Subject: Floor robot for our body shops

Hello,

We run our own car body lines and repair the machines ourselves. We need a floor-mounted six-axis robot arm for spot welding and for carrying panels, about 1,500 a year across our plants.

It must handle 130 kg, with the wrist centre at least 2.3 m from the vertical turning axis. Work lies all round it, so there may be no blind sector. We need 85°/s from the three main joints, 90°/s from the first two wrist joints and 140°/s from the last. It must return to a point within 1 mm and hold its load when the power fails.

Space is tight. The base, with everything fixed to it, has 1.0 x 0.8 m of floor. While the arm works forward, nothing behind it may sweep more than 0.7 m from the turning axis. Our hoists allow 1,500 kg for the bare robot.

Tools bolt to an ISO 9409-1-125-6-M10 face. They also need 24 V, signals and 5 bar air from an 8 mm hose, taken off high on the arm. Our separate control cabinet runs on 400 V three-phase. It has three motor outputs of 40 A peak, three of 16 A peak, and 90 V DC for brakes. The robot must remember its position through a shutdown.

The air carries weld spatter, dust and splashed water, so we ask for IP54.

Repairs are on our account. A fitter should be able to change any one motor on the line without taking the arm apart. If a joint overruns its travel, we want to replace a small part, not a large one. Greasing must be possible from outside.

This is a middle-priced machine: price matters, but so does every hour of standstill.

Regards,
Body shop equipment purchasing

---

**What 130 kg does at full reach**

1. **Links of 1,075 and 1,260 mm.** The shoulder lies 305 mm ahead of the turning axis (J1) and leans 75° forward. The wrist centre then reaches 305 + 1,075 sin 75° + √(1,260² + 250²) = 2,628 mm. The payload weighs 130 x 9.81 = 1,275 N. With the forearm level, I estimate the shoulder moment at 3,190 + 4,590 sin(lean) N m, which is 7,620 N m at 75°.

2. **Two motor sizes for six axes.** At the cabinet's peaks of 40 and 16 A, the motors give 75 and 30 N m. Rated torques are 24 and 9.5 N m.

| Axis | Gravity load, N m | Drive rated, N m | Reducer rated, N m |
|---|---|---|---|
| J1 turn | none | 24 x 69 x 88/32 x 0.8 = 3,640 | 4,000 |
| J2 shoulder | up to about 3,500, with spring | 24 x 210 x 0.8 = 4,030 | 4,400 |
| J3 elbow | about 3,200 | 24 x 190 x 0.8 = 3,650 | 3,700 |
| J4, J5 wrist | 1,275 x 0.24 = 306, plus the wrist itself | 1,280 | 1,300 |
| J6 tool | none if centred | 750 | 750 |

J1 and J3 peak at 11,400 N m, and J2 at 75 x 210 x 0.8 = 12,600, with the higher ratio it needs for welding guns. The reducers' peak ratings must be agreed with their supplier.

**Carrying the arm without a tail**

3. **A spring balancer behind the shoulder.** Unaided, J2 would need nearly twice its motor. A counterweight would have to supply 7,620 − 4,030 = 3,590 N m. Even with its centre 0.5 m below the shoulder, lower than the turntable leaves room for, that is 3,590 / (9.81 x 0.5 x sin 75°) = 760 kg, which breaks the mass limit. Three nested springs of 51 N/mm together pull a crank of 225 mm. Their force rises from 11.3 kN upright to 21.9 kN after 207 mm. At 25° forward they take 1,770 of 5,130 N m. With the arm 25° back and the forearm turned over to the rear they take only 1,630 of the same 5,130, which leaves J2 its worst case with the forearm level, 3,500 N m. The balancer swings between the turret and a bolted side plate. The outermost screw heads there sweep 586 mm.

4. **A lower arm with a fork at the shoulder and one side at the elbow.** The inner fork disc sits on the J2 reducer. The outer disc runs on a 60 x 110 roller bearing with 2 mm of float, because the reducer already locates the arm. A fork at the elbow would block the forearm. Beside the arm, it swings from −78° to +192°. The arm is a ductile iron box with 14 mm walls.

**A full turn with a hard stop**

5. **A swinging dog.** A fixed 30 mm peg and the 46 mm stop tab would block (30 + 46) / 342 rad, about 13°. Here the peg swings ±37°, so J1 turns ±180° and stops about a degree beyond. Peak torque puts 11,400 / 0.359 = 32 kN on the peg. The tab is a separate 15 mm S355 plate, meant to bend in an overrun and be renewed.

6. **A hollow J1.** The motor stands 180 mm off the axis, and the harness rises through an 88 mm bore. A loop under the base's floor spreads the twist. The gears lie ahead of the reducer, which divides their play: 0.24 / 132 / 69 x 2,868 = 0.08 mm at the tool.

**Keeping the wrist light**

7. **Wrist motors behind the elbow.** At the wrist, three 10 kg motors would add 30 x 9.81 x 1.26 = 370 N m. J3 has about 450 to spare, and a welding gun with its centre 0.3 m out already takes 1,275 x 0.3 = 380 of that. Three concentric shafts, Ø50, Ø35 and Ø20, run through the forearm instead. The pinions have 24, 29 and 35 teeth, so each passes the wheels behind its own and each motor comes out alone.

8. **An A356-T6 forearm tube, 136 mm outside and 116 inside.** If J3's whole peak went into a load at the tool face, the rear of the tube would see 11,400 x 1.135 / 1.5 = 8,630 N m. Over 116,000 mm³ that is 74 MPa, and the alloy yields at 165; its fatigue has still to be worked out. Iron would add weight far out from the shoulder.

9. **J6 driven round the J5 joint.** Mitre gears bring its torque onto the J5 axis. Two equal gears at 104 mm centres carry it forward, and a second mitre pair turns it to the tool. J6 is limited to 1,500 N m, so its mitres carry 1,500 / (81 x 0.7) = 26.5 N m. Spring pins back up the screws at the J4 and J5 outputs.

**Cables, air and dirt**

10. **No cable crosses the wrist.** Fifteen lines enter the base and eleven go up the arm, clamped on both sides of J1, J2 and J3. The elbow panel carries two 12-pole sockets and an air union. The two base sockets differ in size, so they cannot be swapped. Four D cells keep the encoder counts. O-rings, lip seals and sealant close the grease rooms, and gaskets the base's panels. The tray behind the elbow panel is open at the back, so the tool sockets are bought with potted backs.

**Making, at 1,500 a year**

- Base and J2 motor plate: sand-cast grey iron. This volume pays for patterns, and cores give the hollow shapes.
- Turntable, turret, side plate, lower arm, balancer ends, wrist neck, tilting case and wrist plate: sand-cast ductile iron, for shock and bending.
- Elbow housing, forearm and oval cover: sand-cast A356-T6. The castings' main walls have 1.1° of draft, and their seats are milled.
- Spur gears: 16MnCr5, turned, hobbed, case-hardened and ground.
- Long shafts: 42CrMo4 stock, cut, keyseated and ground.
- Caps, sleeves, pins and flanges: turned steel.
- Panels and covers: laser-cut sheet, bent where needed.
- Springs: coiled wire, the middle one wound left-handed.
- Stop dog, stop block, rod eye and tool plate: milled steel. Balancer tube, rod and tie rods: cut to length. Bush and guide ring: turned bronze. Gaskets: die-cut NBR.
- Bought: motors with brakes and encoders, reducers, mitre pairs, bearings, seals, connectors and buffers.

**Assembly**

1. Base, dog, cable tube, J1 reducer, centre gear, turntable, turret, J1 motor.
2. J2 reducer, motor plate and motor, then the lower arm, screwed on through windows in its outer disc.
3. Balancer, closed in a press and hung on its inner trunnion cap. With the arm upright, jack screws hold the piston while the crank pin slides in. Then the side plate and its two caps.
4. Elbow with its reducer and motor, forearm with its nested shafts, wrist motors.
5. Wrist, shimmed on the bench and slid onto the chamfered shaft ends.
6. Harness, covers, grease, zeroing.

For service, the arm must be secured against falling and rising before a J2 or J3 motor and its brake come off, and the tool before a wrist motor does. A stand for the tool is to come with the robot, but isn't in the model yet. Bolt-on locks for J2 and J3 have still to be designed, with their fixings, for load and springs; J2's must hold over 8,000 N m. Each gear room has a grease inlet and outlet reached from outside.

**Check against the brief**

- 130 kg: not shown yet. By estimate the drives carry it with the load's centre out to nearly 0.3 m from the tool face, where J3 reaches its own rating. J2 then carries 3,500 + 1,275 x 0.3 = 3,880 N m with the forearm level, and about 3,950 with it tilted, of its 4,030. With J3's ratio of 190 to 1 it would have 3,650, enough in every pose only within about 0.05 m, and welding guns have their centre further out. J2 has only some 2% in hand, before the thicker web's weight, so arm and forearm must be weighed and the springs' force measured to confirm it. If J2 falls short, the balancer needs stronger springs.
- Reach 2.3 m: met, 2,628 mm.
- No blind sector: met, ±180°.
- Speeds: met, at 95, 86, 95, 100, 100 and 160°/s. J2's higher ratio leaves it 95 x 190 / 210 = 86°/s. The motors stay under their 3,100 rpm.
- Return within 1 mm: to be tested.
- Holding without power: met. J2's brake holds 42 x 210 = 8,820 N m, more than the 7,620 + 380 = 8,000 without any spring and with the load's centre 0.3 m out. At 190 to 1 it would hold 7,980, just too little.
- Floor area: met without the cabinet's plugs, 854 x 686 mm with sockets and battery box. Plugs and cable bends have 1,000 − 854 = 146 mm behind the sockets; the buyer must tell us their size.
- Rear sweep 0.7 m: met, 586 mm, with the lower arm upright or leaning forward and the forearm to the front. Leaning the full 59° back, the elbow would go beyond it, for its axis alone would lie 616 mm behind the turning axis. So with the tool in front the cabinet's controller must limit J2's backward lean to 30°; the model has only the full range, and the buyer has still to agree. The elbow's axis then lies 1,075 sin 30° − 305 = 233 mm back, and housing and motors reach at most 375 mm further, even with the forearm pointing up: about 610 mm in all. The model stands folded 48° back, a pose for transport only.
- 1,500 kg: met by estimate, 1,300 kg.
- Tool face: met on the flange, once the removable tool plate is off. The plate itself has four M12 on a 148 mm square.
- Cabinet supply and tool services: met, with motors for the 40 and 16 A peaks, 90 V brakes, and 24 V, signals and an 8 mm air hose led to the elbow panel.
- Position memory: kept by the four D cells; how long a shutdown they bridge must be worked out from the encoders' draw.
- IP54: to be tested. At the elbow the open tray would bare the contacts of plain tool sockets to splashes; the potted backs cover them.
- Changing one motor: met in layout for J1; the time is to be tested. Open on the wrist until the tool's stand is designed. Missed on J2 and J3 until their locks are designed, though their motors come out alone too.
- Small part after an overrun: to be tested on J1, which has its tab, and on the elbow, which has a bolted block. Missed on J2, which has only rubber buffers before cast stops, and on J5, which has bare cast pads. Both need bolted steel blocks that give before the castings do, sized for the overrun's energy. J4 and J6 have no hard stop. An overrun there strikes nothing on the robot, but winds up the tool's own lines, which can then tear at the elbow panel's sockets; whether a stop is wanted is a question for the buyer.
- Outside greasing: met.
- Price: not costed; castings, reducers and motors must be quoted at this volume before release.

Weak spots I accept:

- The J6 shaft whirls near 2,800 rpm and runs at up to 2,190.
- The gear box passes the lower arm with only 5 mm to spare. This holds only if the castings' tolerances and the arm's bending, still to be added up, leave a gap; if not, the lower arm's side must be set back there, for J4's motor stands as far out as the gear box.

One I don't accept: the elbow housing's web is estimated at 142 MPa at the drives' peaks, against 165 for the alloy; to be tested. If it breaks, forearm and load fall, so it must first be thickened, with fatigue worked out; J2 carries the added weight.

The model that follows doesn't yet have the thicker web, the service locks for J2 and J3, the tool's stand or the stop blocks for J2 and J5. These hold up its release.

design.py (build123d, millimetres) builds the pieces and their assembly, and ends with product, the parts list, where each made piece names the folder of its shop programs. Its other words: bodies: what moves as one, the first standing still; joins: how the copies of a body hold; joints: a tree, each at 0 in the pose drawn; stops: copies that meet at the end of a range; loops: pins that close a linkage; couples: gears, screws, belts and cables; springs: their two ends; cables: drawn only; order: each copy with the way it comes from, and how far; show: about six seconds of the product at work; stands: false if it is held, hung or bolted down; mounted: what a wall, door or bench holds; yearly: how many are made in a year; spec: the ratings, loads, sizes and flows of such a product; drives: what moves each axis; tools: tool points with their payload. Part 1 of 5:

FILE: design.py
"""Six-axis floor robot for 130 kg: balanced shoulder, one-sided lower arm, three wrist motors behind the elbow."""

import math
from collections import namedtuple
from functools import cache

from build123d import *


# ---------------------------------------------------------------- axes
J2_X, J2_Z = -305, 740  # the shoulder, from the foot of J1; the robot faces -x
ARM_LENGTH = 1075  # shoulder to elbow
ELBOW_RISE = 250  # elbow to the forearm's axis
FOREARM_LENGTH = 1260  # elbow to wrist centre
TOOL_LENGTH = 240  # wrist centre to tool face
J2_POSE, J3_POSE, J5_POSE = -48, -23, -87
J2_RANGE = (-59, 75)
ELBOW_RANGE = (-78, 192)
J5_RANGE = (-125, 125)

ARM = Pos(J2_X, 0, J2_Z) * Rot(0, -J2_POSE, 0)  # z along the arm, x toward its back
FOREARM = ARM * Pos(0, 0, ARM_LENGTH) * Rot(0, J2_POSE + J3_POSE, 0)  # on J3; the wrist lies toward -x
NECK = FOREARM * Pos(-FOREARM_LENGTH, 0, ELBOW_RISE)  # on the wrist centre
TILT = NECK * Rot(0, J5_POSE, 0)  # the tool face lies toward -x

# ---------------------------------------------------------------- standard sizes
PITCH = {4: 0.7, 5: 0.8, 6: 1, 8: 1.25, 10: 1.5, 12: 1.75, 16: 2, 20: 2.5}  # ISO 261
CLEARANCE = {4: 4.5, 5: 5.5, 6: 6.6, 8: 9, 10: 11, 12: 13.5, 16: 17.5, 20: 22}  # ISO 273
SCREW_HEAD = {4: (7, 3), 5: (8.5, 4), 6: (10, 5), 8: (13, 6), 10: (16, 8), 12: (18, 10), 16: (24, 14), 20: (30, 17)}  # ISO 4762, all of grade 12.9: head, key
NUT = {8: (13, 6.8), 16: (24, 14.8)}  # ISO 4032: across flats, height
COUNTERBORE = {6: 11, 8: 15, 10: 18, 12: 20, 16: 26}
BEARING = {"6002": (15, 32, 9), "6004": (20, 42, 12), "6302": (15, 42, 13), "6804": (20, 32, 7), "6806": (30, 42, 7), "6906": (30, 47, 9), "6010": (50, 80, 16), "7210": (50, 90, 20),
           "6910": (50, 72, 12), "6912": (60, 85, 13), "25x52": (25, 52, 23), "40x80": (40, 80, 28), "60x110": (60, 110, 34)}  # bore, outside, width: ISO 15, and three spherical roller bearings
SEALED = ("6004", "6910", "25x52", "40x80", "60x110")  # with rubbing seals; the others are open, and run in the grease of their gears
TIGHT_BOTH = ("6004", "6010", "6906", "6910")  # tight on both rings, so with the larger clearance C4
Key = namedtuple("Key", "w h length seat hub")  # DIN 6885 A: depths in shaft and hub
KEY_5, KEY_6, KEY_8, KEY_10 = Key(5, 5, 12, 3, 2.3), Key(6, 6, 14, 3.5, 2.8), Key(8, 7, 36, 4, 3.3), Key(10, 8, 50, 5, 3.3)
KEY_5_LONG, KEY_6_LONG = KEY_5._replace(length=18), KEY_6._replace(length=25)  # for the transfer gears, and where a hub slides on
LEAD_IN = 0.8  # chamfer at the mouth of a seat and on turned edges
PRESS = 0.03  # a pressed shaft is so much over its bore
FIRM = 0.08  # the same for sleeves, bushes and rings, which have no key
TIGHT, ROLLER_FIT = 0.015, 0.03  # the interference of a ball bearing's seat, and of a roller bearing's
SLIDE = 0.015  # the play of a bearing's other ring, which slides into place
HARD_OVER = 0.015  # a hardened m6 dowel is so much over its size; its seat is reamed under
SLIP = 0.06  # a pilot is so much under its bore
BACKLASH, MITRE_BACKLASH = 0.08, 0.06  # in modules, as ground and as lapped
SHIM = 0.5  # behind each mitre gear: picked from the DIN 988 steps to set tooth contact and backlash
SPOT = 1.5  # depth of a spot face in cast skin
DRAFT = 1.1  # degrees, on the castings' walls
GREASE_WAY = 6
DRILL_POINT = 0.3  # height of a 118 degree point, in diameters


# ---------------------------------------------------------------- frames and patterns
FLIP = Rot(180, 0, 0)
BOTTOM = (Align.CENTER, Align.CENTER, Align.MIN)


def side(y, x=0, z=0):
    """A frame that looks toward -y; its sketches are drawn in x and z."""
    return Location(Plane((x, y, z), (1, 0, 0), (0, -1, 0)))


def end(x, y=0, z=0):
    """A frame that looks toward +x; its sketches are drawn in y and z."""
    return Location(Plane((x, y, z), (0, 1, 0), (1, 0, 0)))


def up(w):
    return Pos(0, 0, w)


def polar(radius, angle, centre=(0, 0)):
    return centre[0] + radius * math.cos(math.radians(angle)), centre[1] + radius * math.sin(math.radians(angle))


def ring(radius, count, first=0):
    return [polar(radius, first + 360 * k / count) for k in range(count)]


def clusters(radius, groups, each, step, first=0):
    return [polar(radius, first + 360 * g / groups + step * (k - (each - 1) / 2)) for g in range(groups) for k in range(each)]


def corners(w, h, centre=(0, 0)):
    return [(centre[0] + a * w / 2, centre[1] + b * h / 2) for a, b in ((1, 1), (-1, 1), (-1, -1), (1, -1))]


# ---------------------------------------------------------------- sketches and bodies
def outline(points):
    """A polygon; a third number rounds that corner."""
    with BuildSketch() as sketch:
        with BuildLine():
            Polyline(*[p[:2] for p in points], close=True)
        make_face()
        for p in points:
            if len(p) > 2:
                fillet(sketch.vertices().sort_by_distance((*p[:2], 0))[0], p[2])
    return sketch.sketch


def belt(circles):
    """Arcs joined by tangents, anticlockwise round (x, y, radius); a negative radius is a hollow."""
    normals = []
    for (x0, y0, r0), (x1, y1, r1) in zip(circles, circles[1:] + circles[:1]):
        normals.append(math.degrees(math.atan2(y1 - y0, x1 - x0) - math.acos((r0 - r1) / math.hypot(x1 - x0, y1 - y0))))
    with BuildSketch() as sketch:
        with BuildLine():
            for k, (x, y, r) in enumerate(circles):
                enter, leave, following = normals[k - 1], normals[k], circles[(k + 1) % len(circles)]
                turn = (leave - enter) % 360 if r > 0 else -((enter - leave) % 360)
                ThreePointArc(*[polar(r, enter + turn * f, (x, y)) for f in (0, 0.5, 1)])
                Line(polar(r, leave, (x, y)), polar(following[2], leave, following))
        make_face()
    return sketch.sketch


def rounded(u0, u1, v0, v1, radius):
    with BuildSketch() as sketch:
        with Locations(((u0 + u1) / 2, (v0 + v1) / 2)):
            RectangleRounded(u1 - u0, v1 - v0, radius)
    return sketch.sketch


def disc(d):
    with BuildSketch() as sketch:
        Circle(d / 2)
    return sketch.sketch


def kidney(inner, outer, middle, span, radius):
    """A sector of a ring, with round corners."""
    with BuildSketch() as sketch:
        with BuildLine():
            outside = CenterArc((0, 0), outer, middle - span / 2, span)
            inside = CenterArc((0, 0), inner, middle - span / 2, span)
            Line(outside @ 0, inside @ 0)
            Line(outside @ 1, inside @ 1)
        make_face()
        fillet(sketch.vertices(), radius)
    return sketch.sketch


def cove(radius):
    """What fills the hollow corner between +x and +y; it bites into both faces."""
    return outline([(-2, -2), (radius + 1, -2), (radius + 1, 0), (0, 0, radius), (0, radius + 1), (-2, radius + 1)])


def slab(sketch, frame, thick, edge=0, foot=0, draft=0):
    """A sketch raised from a frame, with its far edge and its near edge rounded."""
    way = Vector(0, 0, math.copysign(1, thick))
    with BuildPart() as part:
        extrude(sketch, abs(thick), dir=way, taper=draft)
        for index, radius in ((-1, edge), (0, foot)):
            if radius:
                fillet(part.faces().sort_by(Axis((0, 0, 0), way))[index].edges(), radius)
    return part.part.moved(frame)


def drawn(sketch, frame, below, above, edge=0, foot=0, draft=DRAFT):
    """A casting's slab: the sketch lies on the mould's parting, and the walls lean in both ways from it."""
    with BuildPart() as part:
        if below:
            extrude(sketch, below, taper=draft)
            mirror(about=Plane.XY, mode=Mode.REPLACE)
        if above:
            extrude(sketch, above, taper=draft)
        for index, radius in ((-1, edge), (0, foot)):
            if radius:
                fillet(part.faces().sort_by(Axis.Z)[index].edges(), radius)
    return part.part.moved(frame)


def opening(sketch, frame, below, above):
    """A window in a casting: narrowest on the parting."""
    return drawn(sketch, frame, below, above, draft=-DRAFT)


def turned(profile, frame=Location()):
    """A profile of (radius, height) turned about the frame's z."""
    with BuildPart() as part:
        revolve(Plane.XZ * outline(profile), Axis.Z)
    return part.part.moved(frame)


def tube(outer, inner, low, high, frame=Location()):
    return turned([(inner / 2, low), (outer / 2, low), (outer / 2, high), (inner / 2, high)], frame)


def inside_corners(body, edges):
    """Those of the edges at which the body's faces meet in a hollow corner."""
    found, faces = [], [(face, set(face.edges())) for face in body.faces()]
    for edge in edges:
        normals = [face.normal_at(edge @ 0.5) for face, rim in faces if edge in rim]
        if len(normals) == 2 and normals[0].dot(normals[1]) < 0.97 and body.is_inside(edge @ 0.5 + (normals[0] - normals[1]).normalized() * 0.3):
            found.append(edge)
    return found


def blend(part, body, radius):
    """Adds a body to a casting, with a fillet where the two meet."""
    add(body)
    fillet(inside_corners(part.part, part.edges(Select.NEW)), radius)


def stepped(outside, inside=()):
    """The profile of a lathe piece from its steps (diameter, from, to) outside and inside, with every free edge chamfered."""
    loop = [(d / 2, z) for d, low, high in outside for z in (low, high)]
    loop += [(d / 2, z) for d, low, high in inside[::-1] for z in (high, low)] or [(0, loop[-1][1]), (0, loop[0][1])]
    profile = []
    for before, here, after in zip(loop[-1:] + loop, loop, loop[1:] + loop[:1]):
        a, b = Vector(*before) - Vector(*here), Vector(*after) - Vector(*here)
        if here[0] and b.cross(a).Z > 0 and min(a.length, b.length) > 2.2 * LEAD_IN:
            profile += [(here[0] + v.X, here[1] + v.Y) for v in (a.normalized() * LEAD_IN, b.normalized() * LEAD_IN)]
        else:
            profile.append(here)
    return profile


# ---------------------------------------------------------------- machined features
# Each stands on a frame whose z points out of the metal; way = -1 turns that frame over.
Holes = namedtuple("Holes", "frame points d depth through tap pitch thread head sunk ream")
Seat = namedtuple("Seat", "frame steps inner")  # steps of (diameter, depth), depth 0 a face; inner: the cored hole in its floor, None if it runs through
Pad = namedtuple("Pad", "frame w h")  # a flat face
Groove = namedtuple("Groove", "frame bore")  # for a face O-ring
Back = namedtuple("Back", "frame outer inner")  # the back of a flange, faced down to the frame for the heads of its screws
Ledge = namedtuple("Ledge", "frame w h")  # a flat that the side of a 20 mm end mill cuts into a drafted face, from +y


def drilled(frame, points, d, depth, way=1, through=True, tap=0, pitch=0, thread=0, head=0, sunk=0, ream=False):
    if way < 0:
        frame, points = frame * FLIP, [(u, -v) for u, v in points]
    return Holes(frame, points, d, depth, through, tap, pitch, thread, head, sunk, ream)


def cleared(frame, points, size, depth, way=1, sunk=0):
    """Holes for screws to pass, counterbored if sunk."""
    return drilled(frame, points, CLEARANCE[size], depth, way, head=COUNTERBORE[size] if sunk else 0, sunk=sunk)


def tapped(frame, points, size, thread, way=1, through=False, pitch=0, run_out=3, **more):
    """A blind hole is drilled run_out pitches deeper than its thread."""
    pitch = pitch or PITCH[size]
    return drilled(frame, points, round(size - pitch + 0.01, 1), thread + (0 if through else run_out * pitch), way, through, size, pitch, thread, **more)


def reamed(frame, points, d, depth, way=1, through=False):
    return drilled(frame, points, d, depth, way, through, ream=True)


def port(frame, points, depth, way=1, **more):
    """A grease port, M10 x 1."""
    return tapped(frame, points, 10, depth, way, through=True, pitch=1, **more)


def gallery(frame, depth, way=1):
    """A grease port that is drilled on, to a way or a room further in."""
    return drilled(frame, [(0, 0)], 9, depth, way, through=False, tap=10, pitch=1, thread=12)


def radial(radius, angle, z):
    """A frame on a cylinder about z that looks outward."""
    return Rot(0, 0, angle) * end(radius, 0, z)


def seat(frame, *steps, inner=None, way=1):
    return Seat(frame * FLIP if way < 0 else frame, steps, inner)


def hole_bodies(holes):
    r, mouth = holes.d / 2, (holes.tap or holes.d) / 2
    profile = [(0, 0), (holes.head / 2, 0), (holes.head / 2, -holes.sunk), (mouth, -holes.sunk)] if holes.sunk else [(0, 0), (mouth, 0)]
    if holes.through:
        profile += [(mouth, -holes.depth), (0, -holes.depth)]
    else:
        profile += [(mouth, -holes.thread), (r, -holes.thread)] if holes.tap else []
        profile += [(r, -holes.depth), (0, -holes.depth - DRILL_POINT * holes.d)]
    body = turned(profile)
    return [body.moved(holes.frame * Pos(u, v)) for u, v in holes.points]


def seat_body(a_seat):
    steps = [s for s in a_seat.steps if s[1]]
    mouth = steps[0][0] / 2
    profile = [(0, 0), (mouth + LEAD_IN, 0), (mouth, -LEAD_IN), (mouth, -steps[0][1])]
    for (_, above), (d, depth) in zip(steps, steps[1:]):
        profile += [(d / 2, -above), (d / 2, -depth)]
    return turned([*profile, (0, -steps[-1][1])], a_seat.frame)


def cuts(features):
    """What the machines take out for a list of features."""
    bodies = [seat_body(f) for f in features if isinstance(f, Seat) and f.steps[-1][1]]
    bodies += [groove(f.bore, 0, 1).moved(f.frame) for f in features if isinstance(f, Groove)]
    bodies += [tube(f.outer + 2, f.inner, 0, 8, f.frame) for f in features if isinstance(f, Back)]
    bodies += [slab(rounded(-f.w / 2 - 10, f.w / 2 + 10, 0, 24, 10), f.frame * side(f.h / 2), f.h) for f in features if isinstance(f, Ledge)]
    return bodies + [body for f in features if isinstance(f, Holes) for body in hole_bodies(f)]


def threads(features):
    """The tapped holes among the features, as the product lists them."""
    spot = lambda f, u, v, depth: [round(c, 3) for c in (f.frame * Pos(u, v, -depth)).position]
    return [{"male": False, "d": f.tap, "pitch": f.pitch, "from": spot(f, u, v, f.sunk), "to": spot(f, u, v, f.thread)}
            for f in features if isinstance(f, Holes) and f.tap for u, v in f.points]


def keyway(d, key, low, high):
    """The slot in a hub's bore, toward +x."""
    return Solid.make_box(d / 2 + key.hub, key.w, high - low, Plane((0, -key.w / 2, low)))


def key_frame(d, key, z):
    """The floor of a keyseat on the +x side of a shaft; its x runs along the shaft."""
    return Location(Plane((d / 2 - key.seat, 0, z), (0, 0, 1), (1, 0, 0)))


def key_body(key, height):
    with BuildPart() as part:
        with BuildSketch():
            SlotOverall(key.length, key.w)
        extrude(amount=height)
    return part.part


# ================================================================ bought units
# ---------------------------------------------------------------- servo motors: flange face on z = 0, shaft toward -z, sockets toward +x
Motor = namedtuple("Motor", "square flange circle screw spigot length cap shaft collar reach key draw")
LARGE_MOTOR = Motor(square=174, flange=18, circle=200, screw=12, spigot=114, length=245, cap=62, shaft=35, collar=10, reach=79, key=KEY_10, draw=12)
SMALL_MOTOR = Motor(square=130, flange=12, circle=145, screw=8, spigot=110, length=172, cap=60, shaft=24, collar=16, reach=61, key=KEY_8, draw=8)
MOTOR_SPIGOT = 4
MOTOR_SOCKET = 16  # how far a socket stands out
POWER_PLUG, ENCODER_PLUG = (31, 23, 40), (26, 16, 36)  # shell, socket, length
PLUG_OUTLET = 30  # from the plug's axis to where its cable leaves
CORD = 3  # of all O-rings


def motor_bolts(m):
    return ring(m.circle / 2, 4, 45)


def motor_holes(m, picks=range(4)):
    return cleared(up(m.flange), [motor_bolts(m)[k] for k in picks], m.screw, m.flange)


def motor_key(m):
    return key_frame(m.shaft, m.key, -(m.collar + m.reach) / 2)


def motor_shaft_end(m):
    return [tapped(up(-m.reach), [(0, 0)], m.draw, 2.5 * m.draw, way=-1)]


def power_socket(m):
    return end(m.square / 2, -10, m.length - 28)


def encoder_socket(m):
    return end(0.38 * m.square, 0, m.length + 0.62 * m.cap)


def motor_o_ring(m):
    return m.spigot + 6


def groove(bore, z, way):
    """The groove of a face O-ring, sunk from z against way."""
    return tube(bore + 2 * CORD + 1, bore - 1, *sorted((z, z - way * 0.8 * CORD)))


def octagon(width, flats):
    with BuildSketch() as sketch:
        Rectangle(width, width)
        Rectangle(flats, flats, rotation=45, mode=Mode.INTERSECT)
        fillet(sketch.vertices(), 4)
    return sketch.sketch


def motor_section(m, inset=0):
    return octagon(m.square - 2 * inset, min(m.square, m.circle - SCREW_HEAD[m.screw][0] - 6) - 2 * inset)


@cache
def make_motor_body(m):
    """Frame, end shields and wound stator."""
    journal, bore, room = m.shaft / 2 + 3.05, 0.27 * m.square, 0.4 * m.square
    with BuildPart() as part:
        extrude(octagon(m.square, m.circle + 2.2 * m.screw), m.flange)
        extrude(motor_section(m), m.length)
        add(tube(m.spigot - SLIP, 0, -MOTOR_SPIGOT, 0))
        for z in (0.2 * m.length, 0.72 * m.length):  # seams of the end shields
            with BuildSketch(Plane.XY.offset(z)):
                Rectangle(2 * m.square, 2 * m.square)
                add(motor_section(m, 1), mode=Mode.SUBTRACT)
            extrude(amount=1.5, mode=Mode.SUBTRACT)
        add(slab(rounded(-14, 14, -16, 16, 4), power_socket(m), 4))
        add(tube(POWER_PLUG[1], 0, 0, MOTOR_SOCKET, power_socket(m)))
        add(turned([(0, -MOTOR_SPIGOT), (journal, -MOTOR_SPIGOT), (journal, 24), (bore, 24), (bore, 0.66 * m.length), (journal, 0.66 * m.length),
                    (journal, 0.74 * m.length), (room, 0.74 * m.length), (room, m.length), (0, m.length)]), mode=Mode.SUBTRACT)
        add([groove(motor_o_ring(m), 0, -1), *hole_bodies(motor_holes(m))], mode=Mode.SUBTRACT)
    return part.part


@cache
def make_motor_rotor(m):
    """Shaft, magnets and brake disc."""
    journal, magnets, disc, brake = m.shaft + 6, 0.54 * m.square - 2, 0.6 * m.square, 0.74 * m.length
    with BuildPart() as part:
        add(turned(stepped([(m.shaft, -m.reach, -m.collar), (journal, -m.collar, 24.2), (magnets, 24.2, 0.66 * m.length - 0.2), (journal, 0.66 * m.length - 0.2, brake + 8.2),
                            (disc, brake + 8.2, brake + 13.8), (20, brake + 13.8, m.length + 20)])))
        add([key_body(m.key, m.key.h).moved(motor_key(m)), *cuts(motor_shaft_end(m))], mode=Mode.SUBTRACT)
    return part.part


@cache
def make_motor_brake(m):
    """Spring-applied holding brake: end plate, armature and magnet, round the rotor's disc."""
    r, z = 0.4 * m.square, 0.74 * m.length
    with BuildPart() as part:
        add(turned([(m.shaft / 2 + 6, z), (r, z), (r, m.length), (12, m.length), (12, z + 14), (0.3 * m.square + 2, z + 14), (0.3 * m.square + 2, z + 8), (m.shaft / 2 + 6, z + 8)]))
    return part.part


@cache
def make_motor_encoder(m):
    """Serial absolute encoder on the shaft's rear end."""
    with BuildPart() as part:
        add(turned([(10.1, m.length), (36, m.length), (36, m.length + 38, 3), (0, m.length + 38), (0, m.length + 21), (10.1, m.length + 21)]))
    return part.part


@cache
def make_motor_cap(m):
    crown = 0.76 * m.square
    with BuildPart() as part:
        add(slab(motor_section(m), up(m.length), 0.33 * m.cap, edge=3))
        add(slab(octagon(crown, crown), up(m.length), m.cap, edge=3.5))
        with Locations(up(m.length + m.cap)):
            with PolarLocations(crown / 2 + 2, 4, 45):
                Cylinder(7, 1.2 * m.cap, mode=Mode.SUBTRACT)
        add([make_screw(4, 8).moved(Pos(*p, m.length + 0.4 * m.cap)) for p in ring(crown / 2 + 1, 4, 45)])
        add(tube(ENCODER_PLUG[1], 0, -2, MOTOR_SOCKET, encoder_socket(m)))
        add(tube(crown - 16, 0, m.length, m.length + m.cap - 5), mode=Mode.SUBTRACT)
    return part.part


def plug_outlet(plug):
    return end(PLUG_OUTLET, 0, plug[2] - plug[1] / 2 - 1)


@cache
def make_plug(plug):
    """A keyed elbow plug; it slips over its socket from +z, and its cable leaves toward +x."""
    shell, socket, length = plug
    with BuildPart() as part:
        add(turned([(0, 4), (shell / 2, 4), (shell / 2, 15), (shell / 2 - 2, 17), (shell / 2 - 2, length, 5), (0, length)]))
        add(tube(socket - 3, 0, -PLUG_OUTLET, 0, plug_outlet(plug)))
        add(tube(socket, 0, 0, MOTOR_SOCKET), mode=Mode.SUBTRACT)
    return part.part


# ---------------------------------------------------------------- cycloidal reducers: output face on z = 0, input toward +z
# carrier, body, flange, pilot: diameters; low, high: the flange's faces; top: the pilot's end; bore: the carrier's; seals: O-rings on output face and flange
# ways: where grease passes through the carrier; well: a hollow in the output face that joins them to its bore; dowels: diameter and places
Reducer = namedtuple("Reducer", "carrier body flange pilot low high top bore seals bolts screw output ways well dowels", defaults=((), 0, None))
J1_REDUCER = Reducer(340, 400, 450, 380, 100, 135, 160, 152, (314, 390), ring(212, 16, 11.25), 12, [(16, ring(130, 12, 15))], [(0, 92)])
J2_REDUCER = Reducer(275, 328, 370, 290, 68, 98, 106, 58, (66, 296), ring(174, 24, 7.5), 12, [(12, clusters(124, 3, 6, 10.5)), (16, clusters(97, 3, 2, 19))], ring(100, 3, 25))
J3_REDUCER = Reducer(250, 284, 325, 260, 55, 85, 93, 58, (66, 266), ring(152, 16, 11.25), 12, [(12, clusters(111, 3, 6, 13)), (16, clusters(82, 3, 2, 21))], ring(80, 3, 34))
J4_REDUCER = Reducer(150, 180, 216, 150, 37, 53, 60, 64, (136, 158), ring(99, 16, 11.25), 8, [(10, ring(56, 8, 22.5))], ring(43, 2), 96, (10, ring(56, 4, 45)))
J5_REDUCER = Reducer(140, 172, 210, 120, 50, 70, 75, 36, (74, 130), ring(96, 12, -15), 8, [(8, clusters(55, 3, 4, 19, 60))], ring(28, 3), 66, (12, ring(55, 3)))
J6_REDUCER = Reducer(128, 156, 200, 70, 50, 66, 71, 26, (74, 80), clusters(89, 4, 3, 16, 45), 8, [(8, ring(50, 12, 15))], ring(22, 3), 66)
WAY_SEAL, WELL_DEPTH, DOWEL_DEPTH = 12, 3, 15  # the O-ring round each way of J2 and J3
J6_SQUARE = 176  # the J6 flange is cut square
J1_RATIO, J2_RATIO, J3_RATIO, WRIST_RATIO = 69, 210, 190, {"J4": 72, "J5": 95, "J6": 81}
J1_CARRIER_SUNK = 54
J1_SLEEVE = (150, 106, 70, 195)  # the hollow input: outside, bore, from, to
CENTRE_GEAR_BOLTS = ring(64, 6)


def case_holes(r):
    """J1's flange is tapped; J2's screws pass from the motor's side, the others from the output's."""
    if r is J1_REDUCER:
        return tapped(up(r.high), r.bolts, r.screw, r.high - r.low, through=True)
    return cleared(up(r.low), r.bolts, r.screw, r.high - r.low, way=-1)


def carrier_holes(r):
    if r is J1_REDUCER:
        return [cleared(up(r.top), points, size, r.top, sunk=J1_CARRIER_SUNK) for size, points in r.output]
    return [tapped(Location(), points, size, 2.5 * size, way=-1) for size, points in r.output]


def j6_flange_outline():
    with BuildSketch() as sketch:
        Circle(J6_REDUCER.flange / 2)
        Rectangle(J6_SQUARE, J6_SQUARE, mode=Mode.INTERSECT)
    return sketch.sketch


def reducer_race(r, play):
    """Where carrier and case part: along the main bearings and round the pin ring."""
    inner, rear, pins = r.carrier / 2 + play, min(r.carrier, r.pilot - 16) / 2 + play, (r.carrier + r.body) / 4 + play
    return [(inner, 0.25 * r.high - play), (pins, 0.25 * r.high - play), (pins, 0.7 * r.high + play), (rear, 0.7 * r.high + play), (rear, r.top)]


def input_bearing(r, play=0):
    """The bearing that keeps a reducer's input in its carrier: diameter, from, to."""
    return r.bore + 8 + 2 * play, 0.5 * r.top - play, 0.7 * r.top + play


def make_reducer_case(r):
    with BuildPart() as part:
        add(turned([(r.carrier / 2 + 0.1, 6), *reducer_race(r, 0.1), (r.pilot / 2 - 1, r.top), ((r.pilot - SLIP) / 2, r.top - 1), ((r.pilot - SLIP) / 2, r.high), (r.flange / 2, r.high),
                    (r.flange / 2, r.low), ((r.body - SLIP) / 2, r.low), ((r.body - SLIP) / 2, 7.5), (r.body / 2 - 1.5, 6)][::-1]))
        if r is J6_REDUCER:
            extrude(j6_flange_outline(), r.top, mode=Mode.INTERSECT)
        add([groove(r.seals[1], r.high, 1), *hole_bodies(case_holes(r))], mode=Mode.SUBTRACT)
    return part.part


def make_reducer_carrier(r):
    """Both carrier halves, with the crankshafts and lobed discs between them."""
    with BuildPart() as part:
        add(turned([(r.bore / 2, 0), (r.carrier / 2 - 1, 0), (r.carrier / 2 - SLIP / 2, 1), *reducer_race(r, -SLIP / 2), (r.bore / 2, r.top)]))
        add([groove(r.seals[0], 0, -1), *cuts(carrier_holes(r))], mode=Mode.SUBTRACT)
        for way in r.ways:
            add([tube(GREASE_WAY, 0, 0, r.top, Pos(*way)), *[groove(WAY_SEAL, 0, -1).moved(Pos(*way))] * (r in (J2_REDUCER, J3_REDUCER))], mode=Mode.SUBTRACT)
        if r.well:
            add(tube(r.well, 0, 0, WELL_DEPTH), mode=Mode.SUBTRACT)
        if r.dowels:
            add(hole_bodies(reamed(Location(), r.dowels[1], r.dowels[0], DOWEL_DEPTH, way=-1)), mode=Mode.SUBTRACT)
        if r not in (J2_REDUCER, J3_REDUCER):  # their input gears ride on the motors' shafts
            d, low, high = input_bearing(r, 0.1)
            add(tube(d, 0, low, high), mode=Mode.SUBTRACT)
    return part.part


J1_SLEEVE_HOLES = [tapped(up(J1_SLEEVE[3]), CENTRE_GEAR_BOLTS, 8, 20)]


@cache
def make_j1_input():
    outside, bore, low, high = J1_SLEEVE
    d, under, over = input_bearing(J1_REDUCER)
    with BuildPart() as part:
        add(turned(stepped([(J1_REDUCER.bore - 0.2, low, J1_REDUCER.top), (outside - SLIP, J1_REDUCER.top, high)], [(bore, low, high)])))
        add(tube(d, bore, under, over))
        add(cuts(J1_SLEEVE_HOLES), mode=Mode.SUBTRACT)
    return part.part


INPUT_GEAR_END = 99  # from the motor's face


@cache
def make_input_gear():
    """The input gear that comes with the J2 and J3 reducers, in the motor's frame."""
    m = LARGE_MOTOR
    with BuildPart() as part:
        add(turned(stepped([(J2_REDUCER.bore - 2, -INPUT_GEAR_END, -m.collar)], [(CLEARANCE[m.draw], -INPUT_GEAR_END, -m.reach - 1), (m.shaft, -m.reach - 1, -m.collar)])))
        add(keyway(m.shaft, m.key, -m.reach - 1, -m.collar), mode=Mode.SUBTRACT)
    return part.part


# ---------------------------------------------------------------- small standard parts
@cache
def make_screw(size, length):
    head, key = SCREW_HEAD[size]
    with BuildPart() as part:
        add(turned([(0, -length), (size / 2 - 0.6, -length), (size / 2, 0.6 - length), (size / 2, 0), (head / 2, 0), (head / 2, 0.9 * size), (head / 2 - 0.1 * size, size), (0, size)]))
        with BuildSketch(Plane.XY.offset(size)):
            RegularPolygon(key / 2, 6, major_radius=False)
        extrude(amount=-0.55 * size, mode=Mode.SUBTRACT)
    return part.part


CAPTIVE_WASHER = (24, 2.5)  # under M12 heads on aluminium


@cache
def make_washer_screw(size, length):
    """A screw with its captive washer, whose underside is z = 0."""
    outside, thick = CAPTIVE_WASHER
    with BuildPart() as part:
        with Locations(up(thick)):
            add(make_screw(size, length))
        Cylinder(outside / 2, thick, align=BOTTOM)
    return part.part


@cache
def make_nut(size):
    flats, height = NUT[size]
    r, bevel = flats / 2, 0.1 * height
    with BuildPart() as part:
        with BuildSketch():
            RegularPolygon(r, 6, major_radius=False)
            Circle(size / 2, mode=Mode.SUBTRACT)
        extrude(amount=height)
        add(turned([(0, 0), (r, 0), (1.17 * r, bevel), (1.17 * r, height - bevel), (r, height), (0, height)]), mode=Mode.INTERSECT)
    return part.part


SHAFT_NUT = (50, 1.5, 70, 14)  # thread, pitch, outside, height


def make_shaft_nut():
    """Slotted for a hook spanner, with a locking insert."""
    thread, _, outside, height = SHAFT_NUT
    with BuildPart() as part:
        add(turned([(thread / 2, 0), (outside / 2 - 4.5, 0), (outside / 2, 2.5), (outside / 2, height), (thread / 2, height)]))
        with PolarLocations(outside / 2, 4):
            Box(5, 6, height, align=BOTTOM, mode=Mode.SUBTRACT)
    return part.part


@cache
def make_ring(outside, bore, height):
    with BuildPart() as part:
        Cylinder(outside / 2, height, align=BOTTOM)
        Cylinder(bore / 2, height, align=BOTTOM, mode=Mode.SUBTRACT)
    return part.part


SHIMS = {15: 21, 22: 30, 30: 42, 50: 62}  # DIN 988: bore, outside


def make_shim(bore):
    return make_ring(SHIMS[bore], bore + 0.1, SHIM)


@cache
def make_pin(d, length):
    with BuildPart() as part:
        Cylinder(d / 2, length, align=BOTTOM)
        chamfer(part.edges().filter_by(GeomType.CIRCLE), LEAD_IN)
    return part.part


def make_hard_pin(d, length):
    return make_pin(d + HARD_OVER, length)


DIAMOND_OVER = 0.025  # a diamond pin's shank is ground r6, so it is tight in every H7 hole
DIAMOND_PLAY, DIAMOND_LAND, DIAMOND_FLANK = 0.06, 0.2, 30  # its head is so much under size; its lands' width, in diameters; its flats' angle to the lands' axis


@cache
def make_diamond_pin(d, length, shank):
    """The second pin of a pair. Its head bears on two lands, toward +y and -y, so the holes' distance along x may stray 0.15 each way."""
    r, seat_r, land = (d - DIAMOND_PLAY) / 2, (d + DIAMOND_OVER) / 2, DIAMOND_LAND * d / 2
    crest = math.sqrt(r**2 - land**2) + land / math.tan(math.radians(DIAMOND_FLANK))
    waist = crest * math.tan(math.radians(DIAMOND_FLANK))
    with BuildPart() as part:
        add(turned([(0, shank), (r, shank), (r, length - 2 * LEAD_IN), (r - LEAD_IN, length), (0, length)]))
        extrude(outline([(waist, 0), (0, crest), (-waist, 0), (0, -crest)]), length, mode=Mode.INTERSECT)
        add(turned([(0, 0), (seat_r - LEAD_IN, 0), (seat_r, LEAD_IN), (seat_r, shank), (0, shank)]))
    return part.part


SPRING_PIN = {10: (2, 70), 12: (2.5, 104)}  # ISO 8752: wall, kN in double shear


@cache
def make_spring_pin(d, length):
    """Slotted, as it sits in its hole."""
    with BuildPart() as part:
        add(make_pin(d, length))
        Cylinder(d / 2 - SPRING_PIN[d][0], length, align=BOTTOM, mode=Mode.SUBTRACT)
        Box(d, 0.1 * d, length, align=(Align.MIN, Align.CENTER, Align.MIN), mode=Mode.SUBTRACT)
    return part.part


@cache
def make_stud(d, length):
    with BuildPart() as part:
        with Locations(up(-length)):
            add(make_pin(d, length))
    return part.part


@cache
def make_key(key):
    return key_body(key, key.h)


def bearing_race(code, play):
    bore, outside, width = BEARING[code]
    land, crown = bore / 2 + 0.28 * (outside - bore) / 2, bore / 2 + 0.76 * (outside - bore) / 2
    return [(land + play, 0.22 * width - play), (crown + play, 0.22 * width - play), (crown + play, 0.78 * width + play), (land + play, 0.78 * width + play)]


@cache
def make_inner_ring(code):
    """With the row of balls or rollers."""
    bore, _, width = BEARING[code]
    race = bearing_race(code, 0)
    with BuildPart() as part:
        add(turned([(bore / 2, 0), (race[0][0], 0), *race, (race[0][0], width), (bore / 2, width)]))
    return part.part


@cache
def make_outer_ring(code):
    """With its seals, or open."""
    _, outside, width = BEARING[code]
    race = bearing_race(code, 0.05)
    shield = outside / 2 - 0.6 * (outside / 2 - race[1][0] + 1)
    lip = race[0][0] if code in SEALED else (race[0][0] + race[1][0]) / 2
    with BuildPart() as part:
        add(turned([(lip, 0.6), (shield, 0.6), (shield, 0), (outside / 2, 0), (outside / 2, width), (shield, width), (shield, width - 0.6), (lip, width - 0.6), (lip, race[3][1]), race[2], race[1], (lip, race[0][1])]))
    return part.part


@cache
def make_o_ring(bore):
    with BuildPart() as part:
        Torus((bore + CORD) / 2, CORD / 2)
    return part.part


@cache
def make_lip_seal(bore, outside, width):
    """DIN 3760 A; its open side, toward +z, faces the grease."""
    r, rim = bore / 2, outside / 2
    with BuildPart() as part:
        add(turned([(r + 1.5, 0), (rim, 0), (rim, width), (rim - 1.8, width), (rim - 1.8, 2), (r + 3, 2), (r + 3, 0.85 * width), (r, 0.75 * width), (r, 0.6 * width)]))
    return part.part


@cache
def make_grease_plug():
    """DIN 906 M10 x 1."""
    with BuildPart() as part:
        add(tube(10, 0, -8, 0))
        with BuildSketch():
            RegularPolygon(2.5, 6, major_radius=False)
        extrude(amount=-4, mode=Mode.SUBTRACT)
    return part.part


@cache
def make_breather():
    """A flush M12 plug with a sintered bronze filter under its hexagon socket."""
    with BuildPart() as part:
        add(tube(12, 0, -10, 0))
        with BuildSketch():
            RegularPolygon(3, 6, major_radius=False)
        extrude(amount=-6, mode=Mode.SUBTRACT)
    return part.part


@cache
def make_grease_nipple():
    """DIN 71412 A M10 x 1."""
    with BuildPart() as part:
        with BuildSketch():
            RegularPolygon(5.5, 6, major_radius=False)
        extrude(amount=3)
        add(turned([(0, -5.5), (5, -5.5), (5, 1), (2.5, 5), (2.5, 7), (3.25, 8.5), (2, 10.5), (0, 10.5)]))
    return part.part


BUFFER, DOG_BUFFER = (44, 20, 10, 16), (16, 8, 6, 10)  # diameter, height, stud, stud's length


@cache
def make_buffer(size):
    d, height, stud, length = size
    with BuildPart() as part:
        add(turned([(0, -length), (stud / 2, -length), (stud / 2, 0), (d / 2, 0), (d / 2, height, height / 5), (0, height)]))
    return part.part


# Rectangular connectors of two sizes, so that the cabinet's leads can't be crossed. contacts: rows, columns, diameter
Socket = namedtuple("Socket", "size window bolts contacts")
BASE_SOCKET = Socket((43, 140, 28), (35, 108), corners(32, 130), (3, 13, 3))  # size 24 B, for motors and brakes
SIGNAL_SOCKET = Socket((43, 113, 28), (35, 82), corners(32, 103), (6, 12, 1.6))  # size 16 B, for encoders and tool


def socket_holes(socket):
    return cleared(up(5), socket.bolts, 4, 5)


def make_socket(socket):
    (w, h, height), (across, along), (rows, columns, pin) = socket.size, socket.window, socket.contacts
    with BuildPart() as part:
        extrude(rounded(-w / 2, w / 2, -h / 2, h / 2, 5), 5)
        extrude(rounded(1 - w / 2, w / 2 - 1, -along / 2 - 3, along / 2 + 3, 5), height)
        add(slab(rounded(1 - across / 2, across / 2 - 1, 1 - along / 2, along / 2 - 1, 3), Location(), -16))
        add(slab(rounded(-across / 2, across / 2, 2 - along / 2, along / 2 - 2, 3), up(height), -12), mode=Mode.SUBTRACT)
        with Locations(up(height - 12)):
            with GridLocations((across - 8) / rows, (along - 10) / columns, rows, columns):
                Cylinder(pin / 2, 9, align=BOTTOM)
        add(hole_bodies(socket_holes(socket)), mode=Mode.SUBTRACT)
    return part.part


BUNDLE, RISER_BUNDLE = 35, 43  # the harness across, tightly packed: 11 lines in the arm, 15 in the base
CLIP_BAND, CLIP_LINING, CLIP_LUG = 25, 4, 3
CLIP_HOLE = cleared(up(CLIP_LUG), [(0, 0)], 8, CLIP_LUG)


def clip_centre(bundle):
    return bundle / 2 + 17, 0, bundle / 2 + CLIP_LINING


@cache
def make_clip(bundle):
    """A rubber-lined P-clip, DIN 3016; its lug lies on z = 0, and the harness runs along y."""
    x, _, z = clip_centre(bundle)
    with BuildPart() as part:
        with BuildSketch(Plane.XZ):
            add(outline([(-12, 0), (x - 2, 0), (x - 2, CLIP_LUG), (-12, CLIP_LUG)]))
            with Locations((x, z)):
                Circle(z - 0.3)
                Circle(bundle / 2, mode=Mode.SUBTRACT)
        extrude(amount=CLIP_BAND / 2, both=True)
        add(hole_bodies(CLIP_HOLE), mode=Mode.SUBTRACT)
    return part.part


BULKHEAD, BULKHEAD_PITCH, BULKHEAD_LENGTH, LOCKNUT = 20, 1.5, 14, 4


@cache
def make_tool_socket():
    """The round socket for the tool's supply or signals."""
    with BuildPart() as part:
        with BuildSketch():
            RegularPolygon(14, 6, major_radius=False)
        extrude(amount=6)
        add(turned([(0, -BULKHEAD_LENGTH), (BULKHEAD / 2, -BULKHEAD_LENGTH), (BULKHEAD / 2, 0), (12, 0), (12, 24), (9, 24), (9, 12), (0, 12)]))
    return part.part


@cache
def make_air_union():
    """A push-in bulkhead union for 8 mm hose."""
    with BuildPart() as part:
        with BuildSketch():
            RegularPolygon(12, 6, major_radius=False)
        extrude(amount=6)
        add(turned([(0, -BULKHEAD_LENGTH), (BULKHEAD / 2, -BULKHEAD_LENGTH), (BULKHEAD / 2, 0), (8, 0), (8, 20), (0, 20)]))
        add(tube(8, 0, -BULKHEAD_LENGTH, 20), mode=Mode.SUBTRACT)
    return part.part


def make_grease_union():
    """A bulkhead union with a grease nipple outside, and an 8 mm hose inside."""
    with BuildPart() as part:
        with BuildSketch():
            RegularPolygon(12, 6, major_radius=False)
        extrude(amount=6)
        add(tube(BULKHEAD, 0, -BULKHEAD_LENGTH, 0))
        with Locations(up(6)):
            add(make_grease_nipple())
        add(tube(8, 0, -BULKHEAD_LENGTH, -2), mode=Mode.SUBTRACT)
    return part.part


HOSE_FITTING = 22  # how far it stands out


def make_hose_fitting():
    """A straight stud fitting, M10 x 1 to 8 mm hose."""
    with BuildPart() as part:
        with BuildSketch():
            RegularPolygon(7, 6, major_radius=False)
        extrude(amount=8)
        add(turned([(0, -8), (5, -8), (5, 0), (6.5, 0), (6.5, HOSE_FITTING), (0, HOSE_FITTING)]))
        add([tube(GREASE_WAY, 0, -8, 6), tube(8, 0, 6, HOSE_FITTING)], mode=Mode.SUBTRACT)
    return part.part


@cache
def make_locknut():
    with BuildPart() as part:
        with BuildSketch():
            RegularPolygon(12, 6, major_radius=False)
            Circle(BULKHEAD / 2, mode=Mode.SUBTRACT)
        extrude(amount=LOCKNUT)
    return part.part


@cache
def make_sealing_cap(d, width):
    """A rubber-covered cap that is pressed into a bore; its open side, toward +z, faces the grease."""
    with BuildPart() as part:
        add(turned([(0, 0), (d / 2, 0), (d / 2, width), (d / 2 - 1.8, width), (d / 2 - 1.8, 2), (0, 2)]))
    return part.part


BATTERY_LID, BATTERY_WINDOW, BATTERY_DEPTH = (108, 88), (78, 76), 34
BATTERY_HOLES = cleared(up(10), [(-47, 6), (47, 6)], 4, 10)


@cache
def make_battery_box():
    (w, h), (across, high) = BATTERY_LID, BATTERY_WINDOW
    with BuildPart() as part:
        add(slab(rounded(-w / 2, w / 2, -h / 2, h / 2, 6), Location(), 10, edge=2))
        add(slab(rounded(-across / 2, across / 2, -high / 2, high / 2, 6), up(10), 30, edge=4))
        add(slab(rounded(1 - across / 2, across / 2 - 1, 1 - high / 2, high / 2 - 1, 4), Location(), -BATTERY_DEPTH))
        add(hole_bodies(BATTERY_HOLES), mode=Mode.SUBTRACT)
    return part.part


# ================================================================ gears
Gear = namedtuple("Gear", "module teeth low high")
J1_WHEEL, J1_PINION = Gear(3, 88, 6, 36), Gear(3, 32, 0, 34)
WRIST_MODULE, WRIST_FACE = 2, 14
WRIST_TEETH = {"J4": (60, 24), "J5": (55, 29), "J6": (49, 35)}  # wheel, pinion: stepped, so that each pinion passes the wheels that lie before its own
TRANSFER = Gear(2, 52, 3, 17)  # the two gears in the oval case


def tip(gear):
    return gear.module * (gear.teeth + 2)


def flank(module, teeth, backlash=BACKLASH):
    """Points (radius, half the tooth's angle) up an involute of 20 degrees, from the root to the tip."""
    pitch, pressure = module * teeth / 2, math.radians(20)
    base, root = pitch * math.cos(pressure), pitch - 1.25 * module
    involute = lambda a: math.tan(a) - a
    half = lambda r: math.degrees((math.pi - backlash) * module / 4 / pitch + involute(pressure) - involute(math.acos(min(base / r, 1))))
    first = max(base, root)
    radii = [first + (pitch + module - first) * (k / 4) ** 1.4 for k in range(5)]
    return [(root, half(first))] * (root < base) + [(r, half(r)) for r in radii]


def tooth_gaps(gear):
    """What the hob takes out; a tooth stands on +x."""
    points, step = flank(gear.module, gear.teeth), 360 / gear.teeth
    sides = [[polar(r, half) for r, half in points], [polar(r, step - half) for r, half in points]]
    with BuildSketch() as gap:
        with BuildLine():
            for run in sides:
                Spline(*run[-5:])
                if len(run) > 5:
                    Line(*run[:2])
            Line(sides[0][0], sides[1][0])
            Polyline(sides[0][-1], polar(tip(gear) / 2 + 1, step / 2), sides[1][-1])
        make_face()
    body = slab(gap.sketch, up(gear.low), gear.high - gear.low)
    return [body.moved(Rot(0, 0, k * step)) for k in range(gear.teeth)]


def meshed(direction, wheel_teeth, pinion_teeth, wheel_turn=0):
    """How far a pinion that lies in that direction from its wheel is turned to mesh."""
    return (direction + 180 - 180 / pinion_teeth + (direction - wheel_turn) * wheel_teeth / pinion_teeth) % (360 / pinion_teeth)


# ================================================================ J1: base and turntable
BASE_FOOT = (700, 630, 34, 28)  # length, width, thickness, corner
BASE_TOP, BASE_RIM, BASE_WALL = 195, 228, 16
BASE_DRUM, BASE_WELL = 278, 256  # radii
BASE_FRONT, BASE_REAR, BASE_SIDE = (-365, 150), (445, 190), 190  # reach and half width of the four wings

BASE_FLOOR, BASE_UNDER, BASE_RING = 130, 100, 88  # the floor that carries the reducer, and the ring under its screws
ANCHORS = [(a * x, b * y) for x, y in ((300, 232), (248, 272)) for a, b in corners(2, 2)]
BATTERY_PANEL, BATTERY_AT = (side(-BASE_FOOT[1] / 2 - 3, 122, 100), 132, 182), (0, -30)
REAR_PANEL = (end(BASE_REAR[0] + 3, 0, 100), 300, 164)
BATTERY_PANEL_BOLTS, REAR_PANEL_BOLTS = corners(112, 162), corners(280, 144) + [(0, 72), (0, -72)]
REAR_SOCKETS, AIR_INLET, GREASE_INLET = [("Base socket", BASE_SOCKET, (-70, 0)), ("Signal socket", SIGNAL_SOCKET, (70, 0))], (0, -20), (0, 25)
FORK_PADS = [(-162, 315, 95), (407, 190, 90)]  # for the fork pockets of transport: x, the wall's y, z
FRONT_PADS = [end(BASE_FRONT[0] - 8, y, 85) * FLIP for y in (-100, 100)]
STOP_HOUSE = (334, 439, 100, 282)  # x from, x to, half width, top
STOP_SLOT, STOP_REACH, STOP_RECESS = (238, 265), 398, 7  # under each end of the slot the side is sunk
# The swinging dog lets J1 run a full turn: the stop tab pushes its peg across until it meets a buffer and then its pocket's wall, a degree beyond J1's limit.
# The tab's flank meets the peg at 51 degrees at the worst, so the dog comes back at any friction under 0.6
DOG_X, DOG_Z, DOG_ARM, DOG_HEIGHT, DOG_HUB, DOG_REACH, DOG_PEG, DOG_PIN = 414, 200, 40, 60, 17, 72, 30, (20, 100)
DOG_SWING, DOG_GIVE = 37, 3  # the buffer gives so much before the dog lands on the iron
DOG_SHIM = (28, 20.1, 2)  # DIN 988; its thickness is picked to suit the cast pocket
PEG_X, PEG_Y = polar(DOG_REACH, 180 - DOG_SWING, (DOG_X, 0))  # with the dog on its buffer
DOG_ROOM, DOG_BUFFER_Z = PEG_Y + DOG_PEG / 2 + DOG_BUFFER[1], DOG_Z + 10  # half width at the buffers' feet
RISER_Z = BASE_UNDER - clip_centre(RISER_BUNDLE)[2]  # where the harness runs under the floor
BASE_CLIP_AT = Pos(220, -clip_centre(RISER_BUNDLE)[0], BASE_UNDER) * Rot(0, 0, 90) * FLIP
J1_AT = up(BASE_FLOOR)
J1_SEAL, CABLE_BORE, CABLE_SEAT = (100, 120, 12), 88, 18  # the cable tube is pressed into the floor, and the seal runs on it
BASE_HOLDS = port(up(BASE_FLOOR), ring(215, 8, 22.5), BASE_FLOOR - BASE_UNDER)  # the casting is screwed down through them for milling; plugged after
WELL_DRAIN = drilled(radial(BASE_DRUM, 140, BASE_FLOOR + 5), [(0, 0)], 10, BASE_DRUM - BASE_WELL + 15)  # what splashes in under the turntable runs out here, and not into the wiring room
WEEP_HOLE = drilled(end(BASE_REAR[0] + 1), [(160, 5)], 4, BASE_WALL + 3)  # for the wiring room's condensate
PANEL_FACES = [Pad(frame, w + 14, h + 12) for frame, w, h in (BATTERY_PANEL, REAR_PANEL)]
BATTERY_OPENING, REAR_OPENING, SOCKET_ROOM = (-52, 52, -71, 14), (-120, 120, -56, 60), (26, 72)  # behind the panels
GASKET_THICK, GASKET_SQUEEZED = 1.5, 1.2
DOG_PIN_HOLE = reamed(Pos(DOG_X, 0, STOP_HOUSE[3]), [(0, 0)], DOG_PIN[0] + HARD_OVER - PRESS, DOG_PIN[1] + 2)
EARTH_HOLE = tapped(end(BASE_REAR[0] - 1), [(165, 50)], 6, BASE_WALL + 1, through=True)  # for the earth lead from the cabinet
J1_INLET = port(up(BASE_UNDER), J1_REDUCER.ways, BASE_FLOOR - BASE_UNDER, way=-1)  # grease rises from here through the reducer to the turret's plug
BASE_CUTS = [
    Pad(Pos((BASE_REAR[0] + BASE_FRONT[0]) / 2, 0) * FLIP, BASE_REAR[0] - BASE_FRONT[0] + 10, BASE_FOOT[1] + 10),
    seat(up(BASE_FLOOR + 4), (J1_REDUCER.carrier, 4), (J1_SEAL[0] - FIRM, 4 + CABLE_SEAT), inner=CABLE_BORE),
    *PANEL_FACES,
    BASE_HOLDS,
    WELL_DRAIN,
    WEEP_HOLE,
    drilled(up(BASE_FOOT[2]), ANCHORS, 24, BASE_FOOT[2]),
    EARTH_HOLE,
    tapped(J1_AT, J1_REDUCER.output[0][1], 16, 27),  # blind, for the screws stand in the grease
    tapped(BATTERY_PANEL[0], BATTERY_PANEL_BOLTS, 6, 13),
    tapped(REAR_PANEL[0], REAR_PANEL_BOLTS, 6, 13),
    *[tapped(side(way * (-y - 8), x, z), [(0, 30), (0, -30)], 12, 15, way) for x, y, z in FORK_PADS for way in (1, -1)],
    *[tapped(frame, [(0, 22), (0, -22)], 12, 15) for frame in FRONT_PADS],
    J1_INLET,
    tapped(BASE_CLIP_AT, [(0, 0)], 8, 16),
    *[tapped(side(way * (STOP_RECESS - STOP_HOUSE[2])), [(PEG_X, DOG_BUFFER_Z)], DOG_BUFFER[2], STOP_HOUSE[2] - STOP_RECESS - DOG_ROOM, way, through=True) for way in (1, -1)],
    DOG_PIN_HOLE,
]


def base_plan(inset):
    with BuildSketch() as sketch:
        add(outline(corners(2 * (BASE_SIDE - inset), BASE_FOOT[1] - 2 * inset)))
        for reach, half in (BASE_FRONT, BASE_REAR):
            add(outline(corners(abs(reach) - inset, 2 * (half - inset), (math.copysign(abs(reach) - inset, reach) / 2, 0))))
        if inset:
            Circle(BASE_DRUM - 4, mode=Mode.SUBTRACT)
        else:
            Circle(BASE_DRUM)
        fillet(sketch.vertices(), 5 if inset else 14)
    return sketch.sketch


@cache
def base_casting():
    length, width, thick, corner = BASE_FOOT
    x0, x1, half, top = STOP_HOUSE
    with BuildPart() as part:
        Box(2 * length, 2 * width, thick, align=BOTTOM)
        blend(part, drawn(base_plan(0), Location(), 0, BASE_TOP, edge=10), 8)
        with BuildSketch() as foot:
            Rectangle(length, width + 2)
            chamfer(foot.vertices(), corner)
            add(rounded(BASE_FRONT[0] - 1, 0, -BASE_FRONT[1] - 12, BASE_FRONT[1] + 12, 8))
            add(rounded(0, BASE_REAR[0] + 1, -BASE_REAR[1] - 1, BASE_REAR[1] + 1, 14))
        extrude(amount=BASE_TOP, taper=DRAFT, mode=Mode.INTERSECT)
        blend(part, turned([(0, BASE_TOP - 20), (BASE_DRUM - 5, BASE_TOP - 20), (BASE_DRUM - 6, BASE_TOP + 6), (BASE_DRUM - 10, BASE_RIM, 3), (0, BASE_RIM)]), 8)
        blend(part, slab(rounded(x0, x1, -half, half, 8), up(BASE_TOP - 12), top - BASE_TOP + 12, edge=5, draft=DRAFT), 8)
        for frame, w, h in (BATTERY_PANEL, REAR_PANEL):
            add(slab(rounded(-w / 2 - 3, w / 2 + 3, -h / 2 - 2, h / 2 + 2, 6), frame, -BASE_WALL - 6))
        for x, y, z in FORK_PADS:
            for way in (1, -1):
                add(slab(rounded(-21, 21, -66, 66, 6), side(way * (12 - y), x, z), way * 20, edge=3))
        add([slab(rounded(-21, 21, -42, 42, 6), frame * up(-20), 20, edge=3) for frame in FRONT_PADS])
        # the well, the room under its floor, the hollow wings and the ways for the cables
        add(turned([(0, BASE_FLOOR + 4), (185, BASE_FLOOR + 4), (190, BASE_FLOOR), (BASE_WELL - 6, BASE_FLOOR, 8), (BASE_WELL - 4, BASE_RIM + 1), (0, BASE_RIM + 1)]), mode=Mode.SUBTRACT)
        add(turned([(0, -1), (BASE_WELL, -1), (BASE_WELL - 2, BASE_UNDER, 8), (156, BASE_UNDER, 5), (152, BASE_RING, 3), (108, BASE_RING, 3), (104, BASE_UNDER, 5),
                    (CABLE_BORE / 2, BASE_UNDER, 6), (CABLE_BORE / 2, BASE_TOP), (0, BASE_TOP)]), mode=Mode.SUBTRACT)
        extrude(base_plan(BASE_WALL), BASE_TOP - BASE_WALL, taper=DRAFT, mode=Mode.SUBTRACT)
        add(slab(rounded(-110, 110, -30, 88, 20), end(200), 110), mode=Mode.SUBTRACT)
        add(slab(rounded(*REAR_OPENING, 12), REAR_PANEL[0], -BASE_WALL - 8), mode=Mode.SUBTRACT)
        add([slab(rounded(u - SOCKET_ROOM[0], u + SOCKET_ROOM[0], -SOCKET_ROOM[1], SOCKET_ROOM[1], 6), REAR_PANEL[0], -BASE_WALL - 8) for _, _, (u, _) in REAR_SOCKETS], mode=Mode.SUBTRACT)
        add(slab(rounded(*BATTERY_OPENING, 8), BATTERY_PANEL[0], -130), mode=Mode.SUBTRACT)
        # the slot that the stop tab runs through; the dog's pocket, with a boss for its pin and a niche for each buffer
        add(tube(2 * STOP_REACH, 2 * x0 - 30, *STOP_SLOT), mode=Mode.SUBTRACT)
        add([slab(rounded(x0 - 12, STOP_REACH - 10, DOG_Z + 3.5, STOP_SLOT[0] + 6, 3), side(way * (STOP_RECESS - half)), way * 12) for way in (1, -1)], mode=Mode.SUBTRACT)
        add(turned([(0, BASE_TOP - 30), (17, BASE_TOP - 30, 4), (19, BASE_TOP - 10), (0, BASE_TOP - 10)], Pos(DOG_X, 0)))
        land, pocket = PEG_Y + DOG_GIVE, up(DOG_Z - 0.2)
        add(slab(rounded(x0 - 12, PEG_X + 4, -land - DOG_PEG / 2, land + DOG_PEG / 2, 4), pocket, STOP_SLOT[0] - DOG_Z + 2), mode=Mode.SUBTRACT)
        add(slab(belt([(DOG_X, 0, DOG_HUB + 2.5), *[(PEG_X + 3, way * land, DOG_PEG / 2 + 0.1) for way in (1, -1)]]), pocket, DOG_HEIGHT + DOG_SHIM[2] + 0.8), mode=Mode.SUBTRACT)
        add(slab(rounded(PEG_X - 14, PEG_X + 14, -DOG_ROOM, DOG_ROOM, 3), pocket, 2 * (DOG_BUFFER_Z - DOG_Z)), mode=Mode.SUBTRACT)
    return part.part


def make_base():
    with BuildPart() as part:
        add(base_casting())
        add(cuts(BASE_CUTS), mode=Mode.SUBTRACT)
    return part.part


DOG_CIRCLES = [(0, 0, DOG_HUB), (-DOG_REACH, 0, DOG_PEG / 2)]
DOG_CUTS = [drilled(up(DOG_HEIGHT), [(0, 0)], DOG_PIN[0] + 0.5, DOG_HEIGHT)]


def make_stop_dog():
    """Hub, arm and peg in one; the tab's tip passes between hub and peg."""
    with BuildPart() as part:
        extrude(belt(DOG_CIRCLES), DOG_ARM)
        for x, y, radius in DOG_CIRCLES:
            with Locations((x, y)):
                Cylinder(radius, DOG_HEIGHT, align=BOTTOM)
        add(cuts(DOG_CUTS), mode=Mode.SUBTRACT)
    return part.part


CABLE_TUBE = stepped([(J1_SEAL[0], -CABLE_SEAT, 254)], [(CABLE_BORE, -CABLE_SEAT, 254)])


def make_cable_tube():
    with BuildPart() as part:
        add(turned(CABLE_TUBE))
    return part.part


CENTRE_GEAR_AT = J1_AT * up(J1_SLEEVE[3] - J1_WHEEL.low)
CENTRE_GEAR = stepped([(170, 0, J1_WHEEL.low), (tip(J1_WHEEL), J1_WHEEL.low, J1_WHEEL.high)], [(J1_SLEEVE[0], 0, J1_WHEEL.low), (J1_SLEEVE[1], J1_WHEEL.low, J1_WHEEL.high)])
CENTRE_GEAR_CUTS = [cleared(up(J1_WHEEL.high), CENTRE_GEAR_BOLTS, 8, J1_WHEEL.high - J1_WHEEL.low, sunk=9)]


def make_centre_gear():
    with BuildPart() as part:
        add(turned(CENTRE_GEAR))
        add([*tooth_gaps(J1_WHEEL), *cuts(CENTRE_GEAR_CUTS)], mode=Mode.SUBTRACT)
    return part.part


RING_SKIRT, RING_RIM, RING_STEP = (268, 232), (325, 268, 292), (293, 308)  # radii and heights
RING_SEAT = BASE_FLOOR + J1_REDUCER.high
# The stop tab is the part that gives. It bears the drive's peak torque, 32 kN on the peg, without a set. In an overrun at full speed, stretch and load, 2.7 kJ,
# its tongue folds back some 40 degrees at 4 kN m, with 100 kN at most on the dog, and the tab is renewed.
TAB_REACH, TAB_WIDTH, TAB_Z, TAB_THICK = 392, 46, 243, 15
TAB_BACK, TAB_ROOT, TAB_EARS = 259, 300, (58, 132)  # its foot, along -x; where its ears begin and end along y
TAB_HALF = [(-TAB_REACH, TAB_WIDTH / 2, 6), (-TAB_ROOT, TAB_WIDTH / 2, 10), (-TAB_ROOT, TAB_EARS[0] - 12, 6), (-319, TAB_EARS[0], 6), (-312, 92, 60), (-296, TAB_EARS[1] + 2, 8), (-TAB_BACK, TAB_EARS[1] + 2, 6)]
TAB_OUTLINE = [(x, -y, r) for x, y, r in TAB_HALF] + TAB_HALF[::-1]
TAB_BOLTS, TAB_DOWELS = [polar(307, 180 + a) for a in (-22, -17.5, 17.5, 22)], [polar(304, 180 + a) for a in (-13, 13)]
TAB_SEAT, TAB_DOWEL = TAB_Z + TAB_THICK, (16, 45)  # the dowels stay in the turntable, and a new tab slides onto them
TAB_CUTS = [tapped(up(TAB_THICK), TAB_BOLTS, 10, TAB_THICK, through=True), reamed(up(TAB_THICK), TAB_DOWELS, TAB_DOWEL[0] + HARD_OVER + SLIDE, TAB_THICK, through=True)]
TAB_SCREWS = cleared(up(RING_RIM[2]), TAB_BOLTS, 10, RING_RIM[2] - TAB_SEAT, sunk=SPOT)
TAB_PAD = Pad(Pos(4.5 - TAB_BACK - 40, 0, TAB_SEAT) * FLIP, 80, 2 * TAB_EARS[1] + 30)
TAB_DOWEL_HOLES = reamed(up(RING_RIM[2]), TAB_DOWELS, TAB_DOWEL[0] + HARD_OVER - PRESS, RING_RIM[2] - TAB_SEAT, through=True)
TURRET_BOLTS = [polar(262, a) for a in (18, 36, 98, 116, 134, 200, 218, 270, 288, 322, 340)]
TURRET_DOWELS = [polar(262, a) for a in (27, 209)]
RING_SCREWS = cleared(up(RING_STEP[1]), J1_REDUCER.bolts, 12, RING_STEP[1] - RING_SEAT, sunk=14)
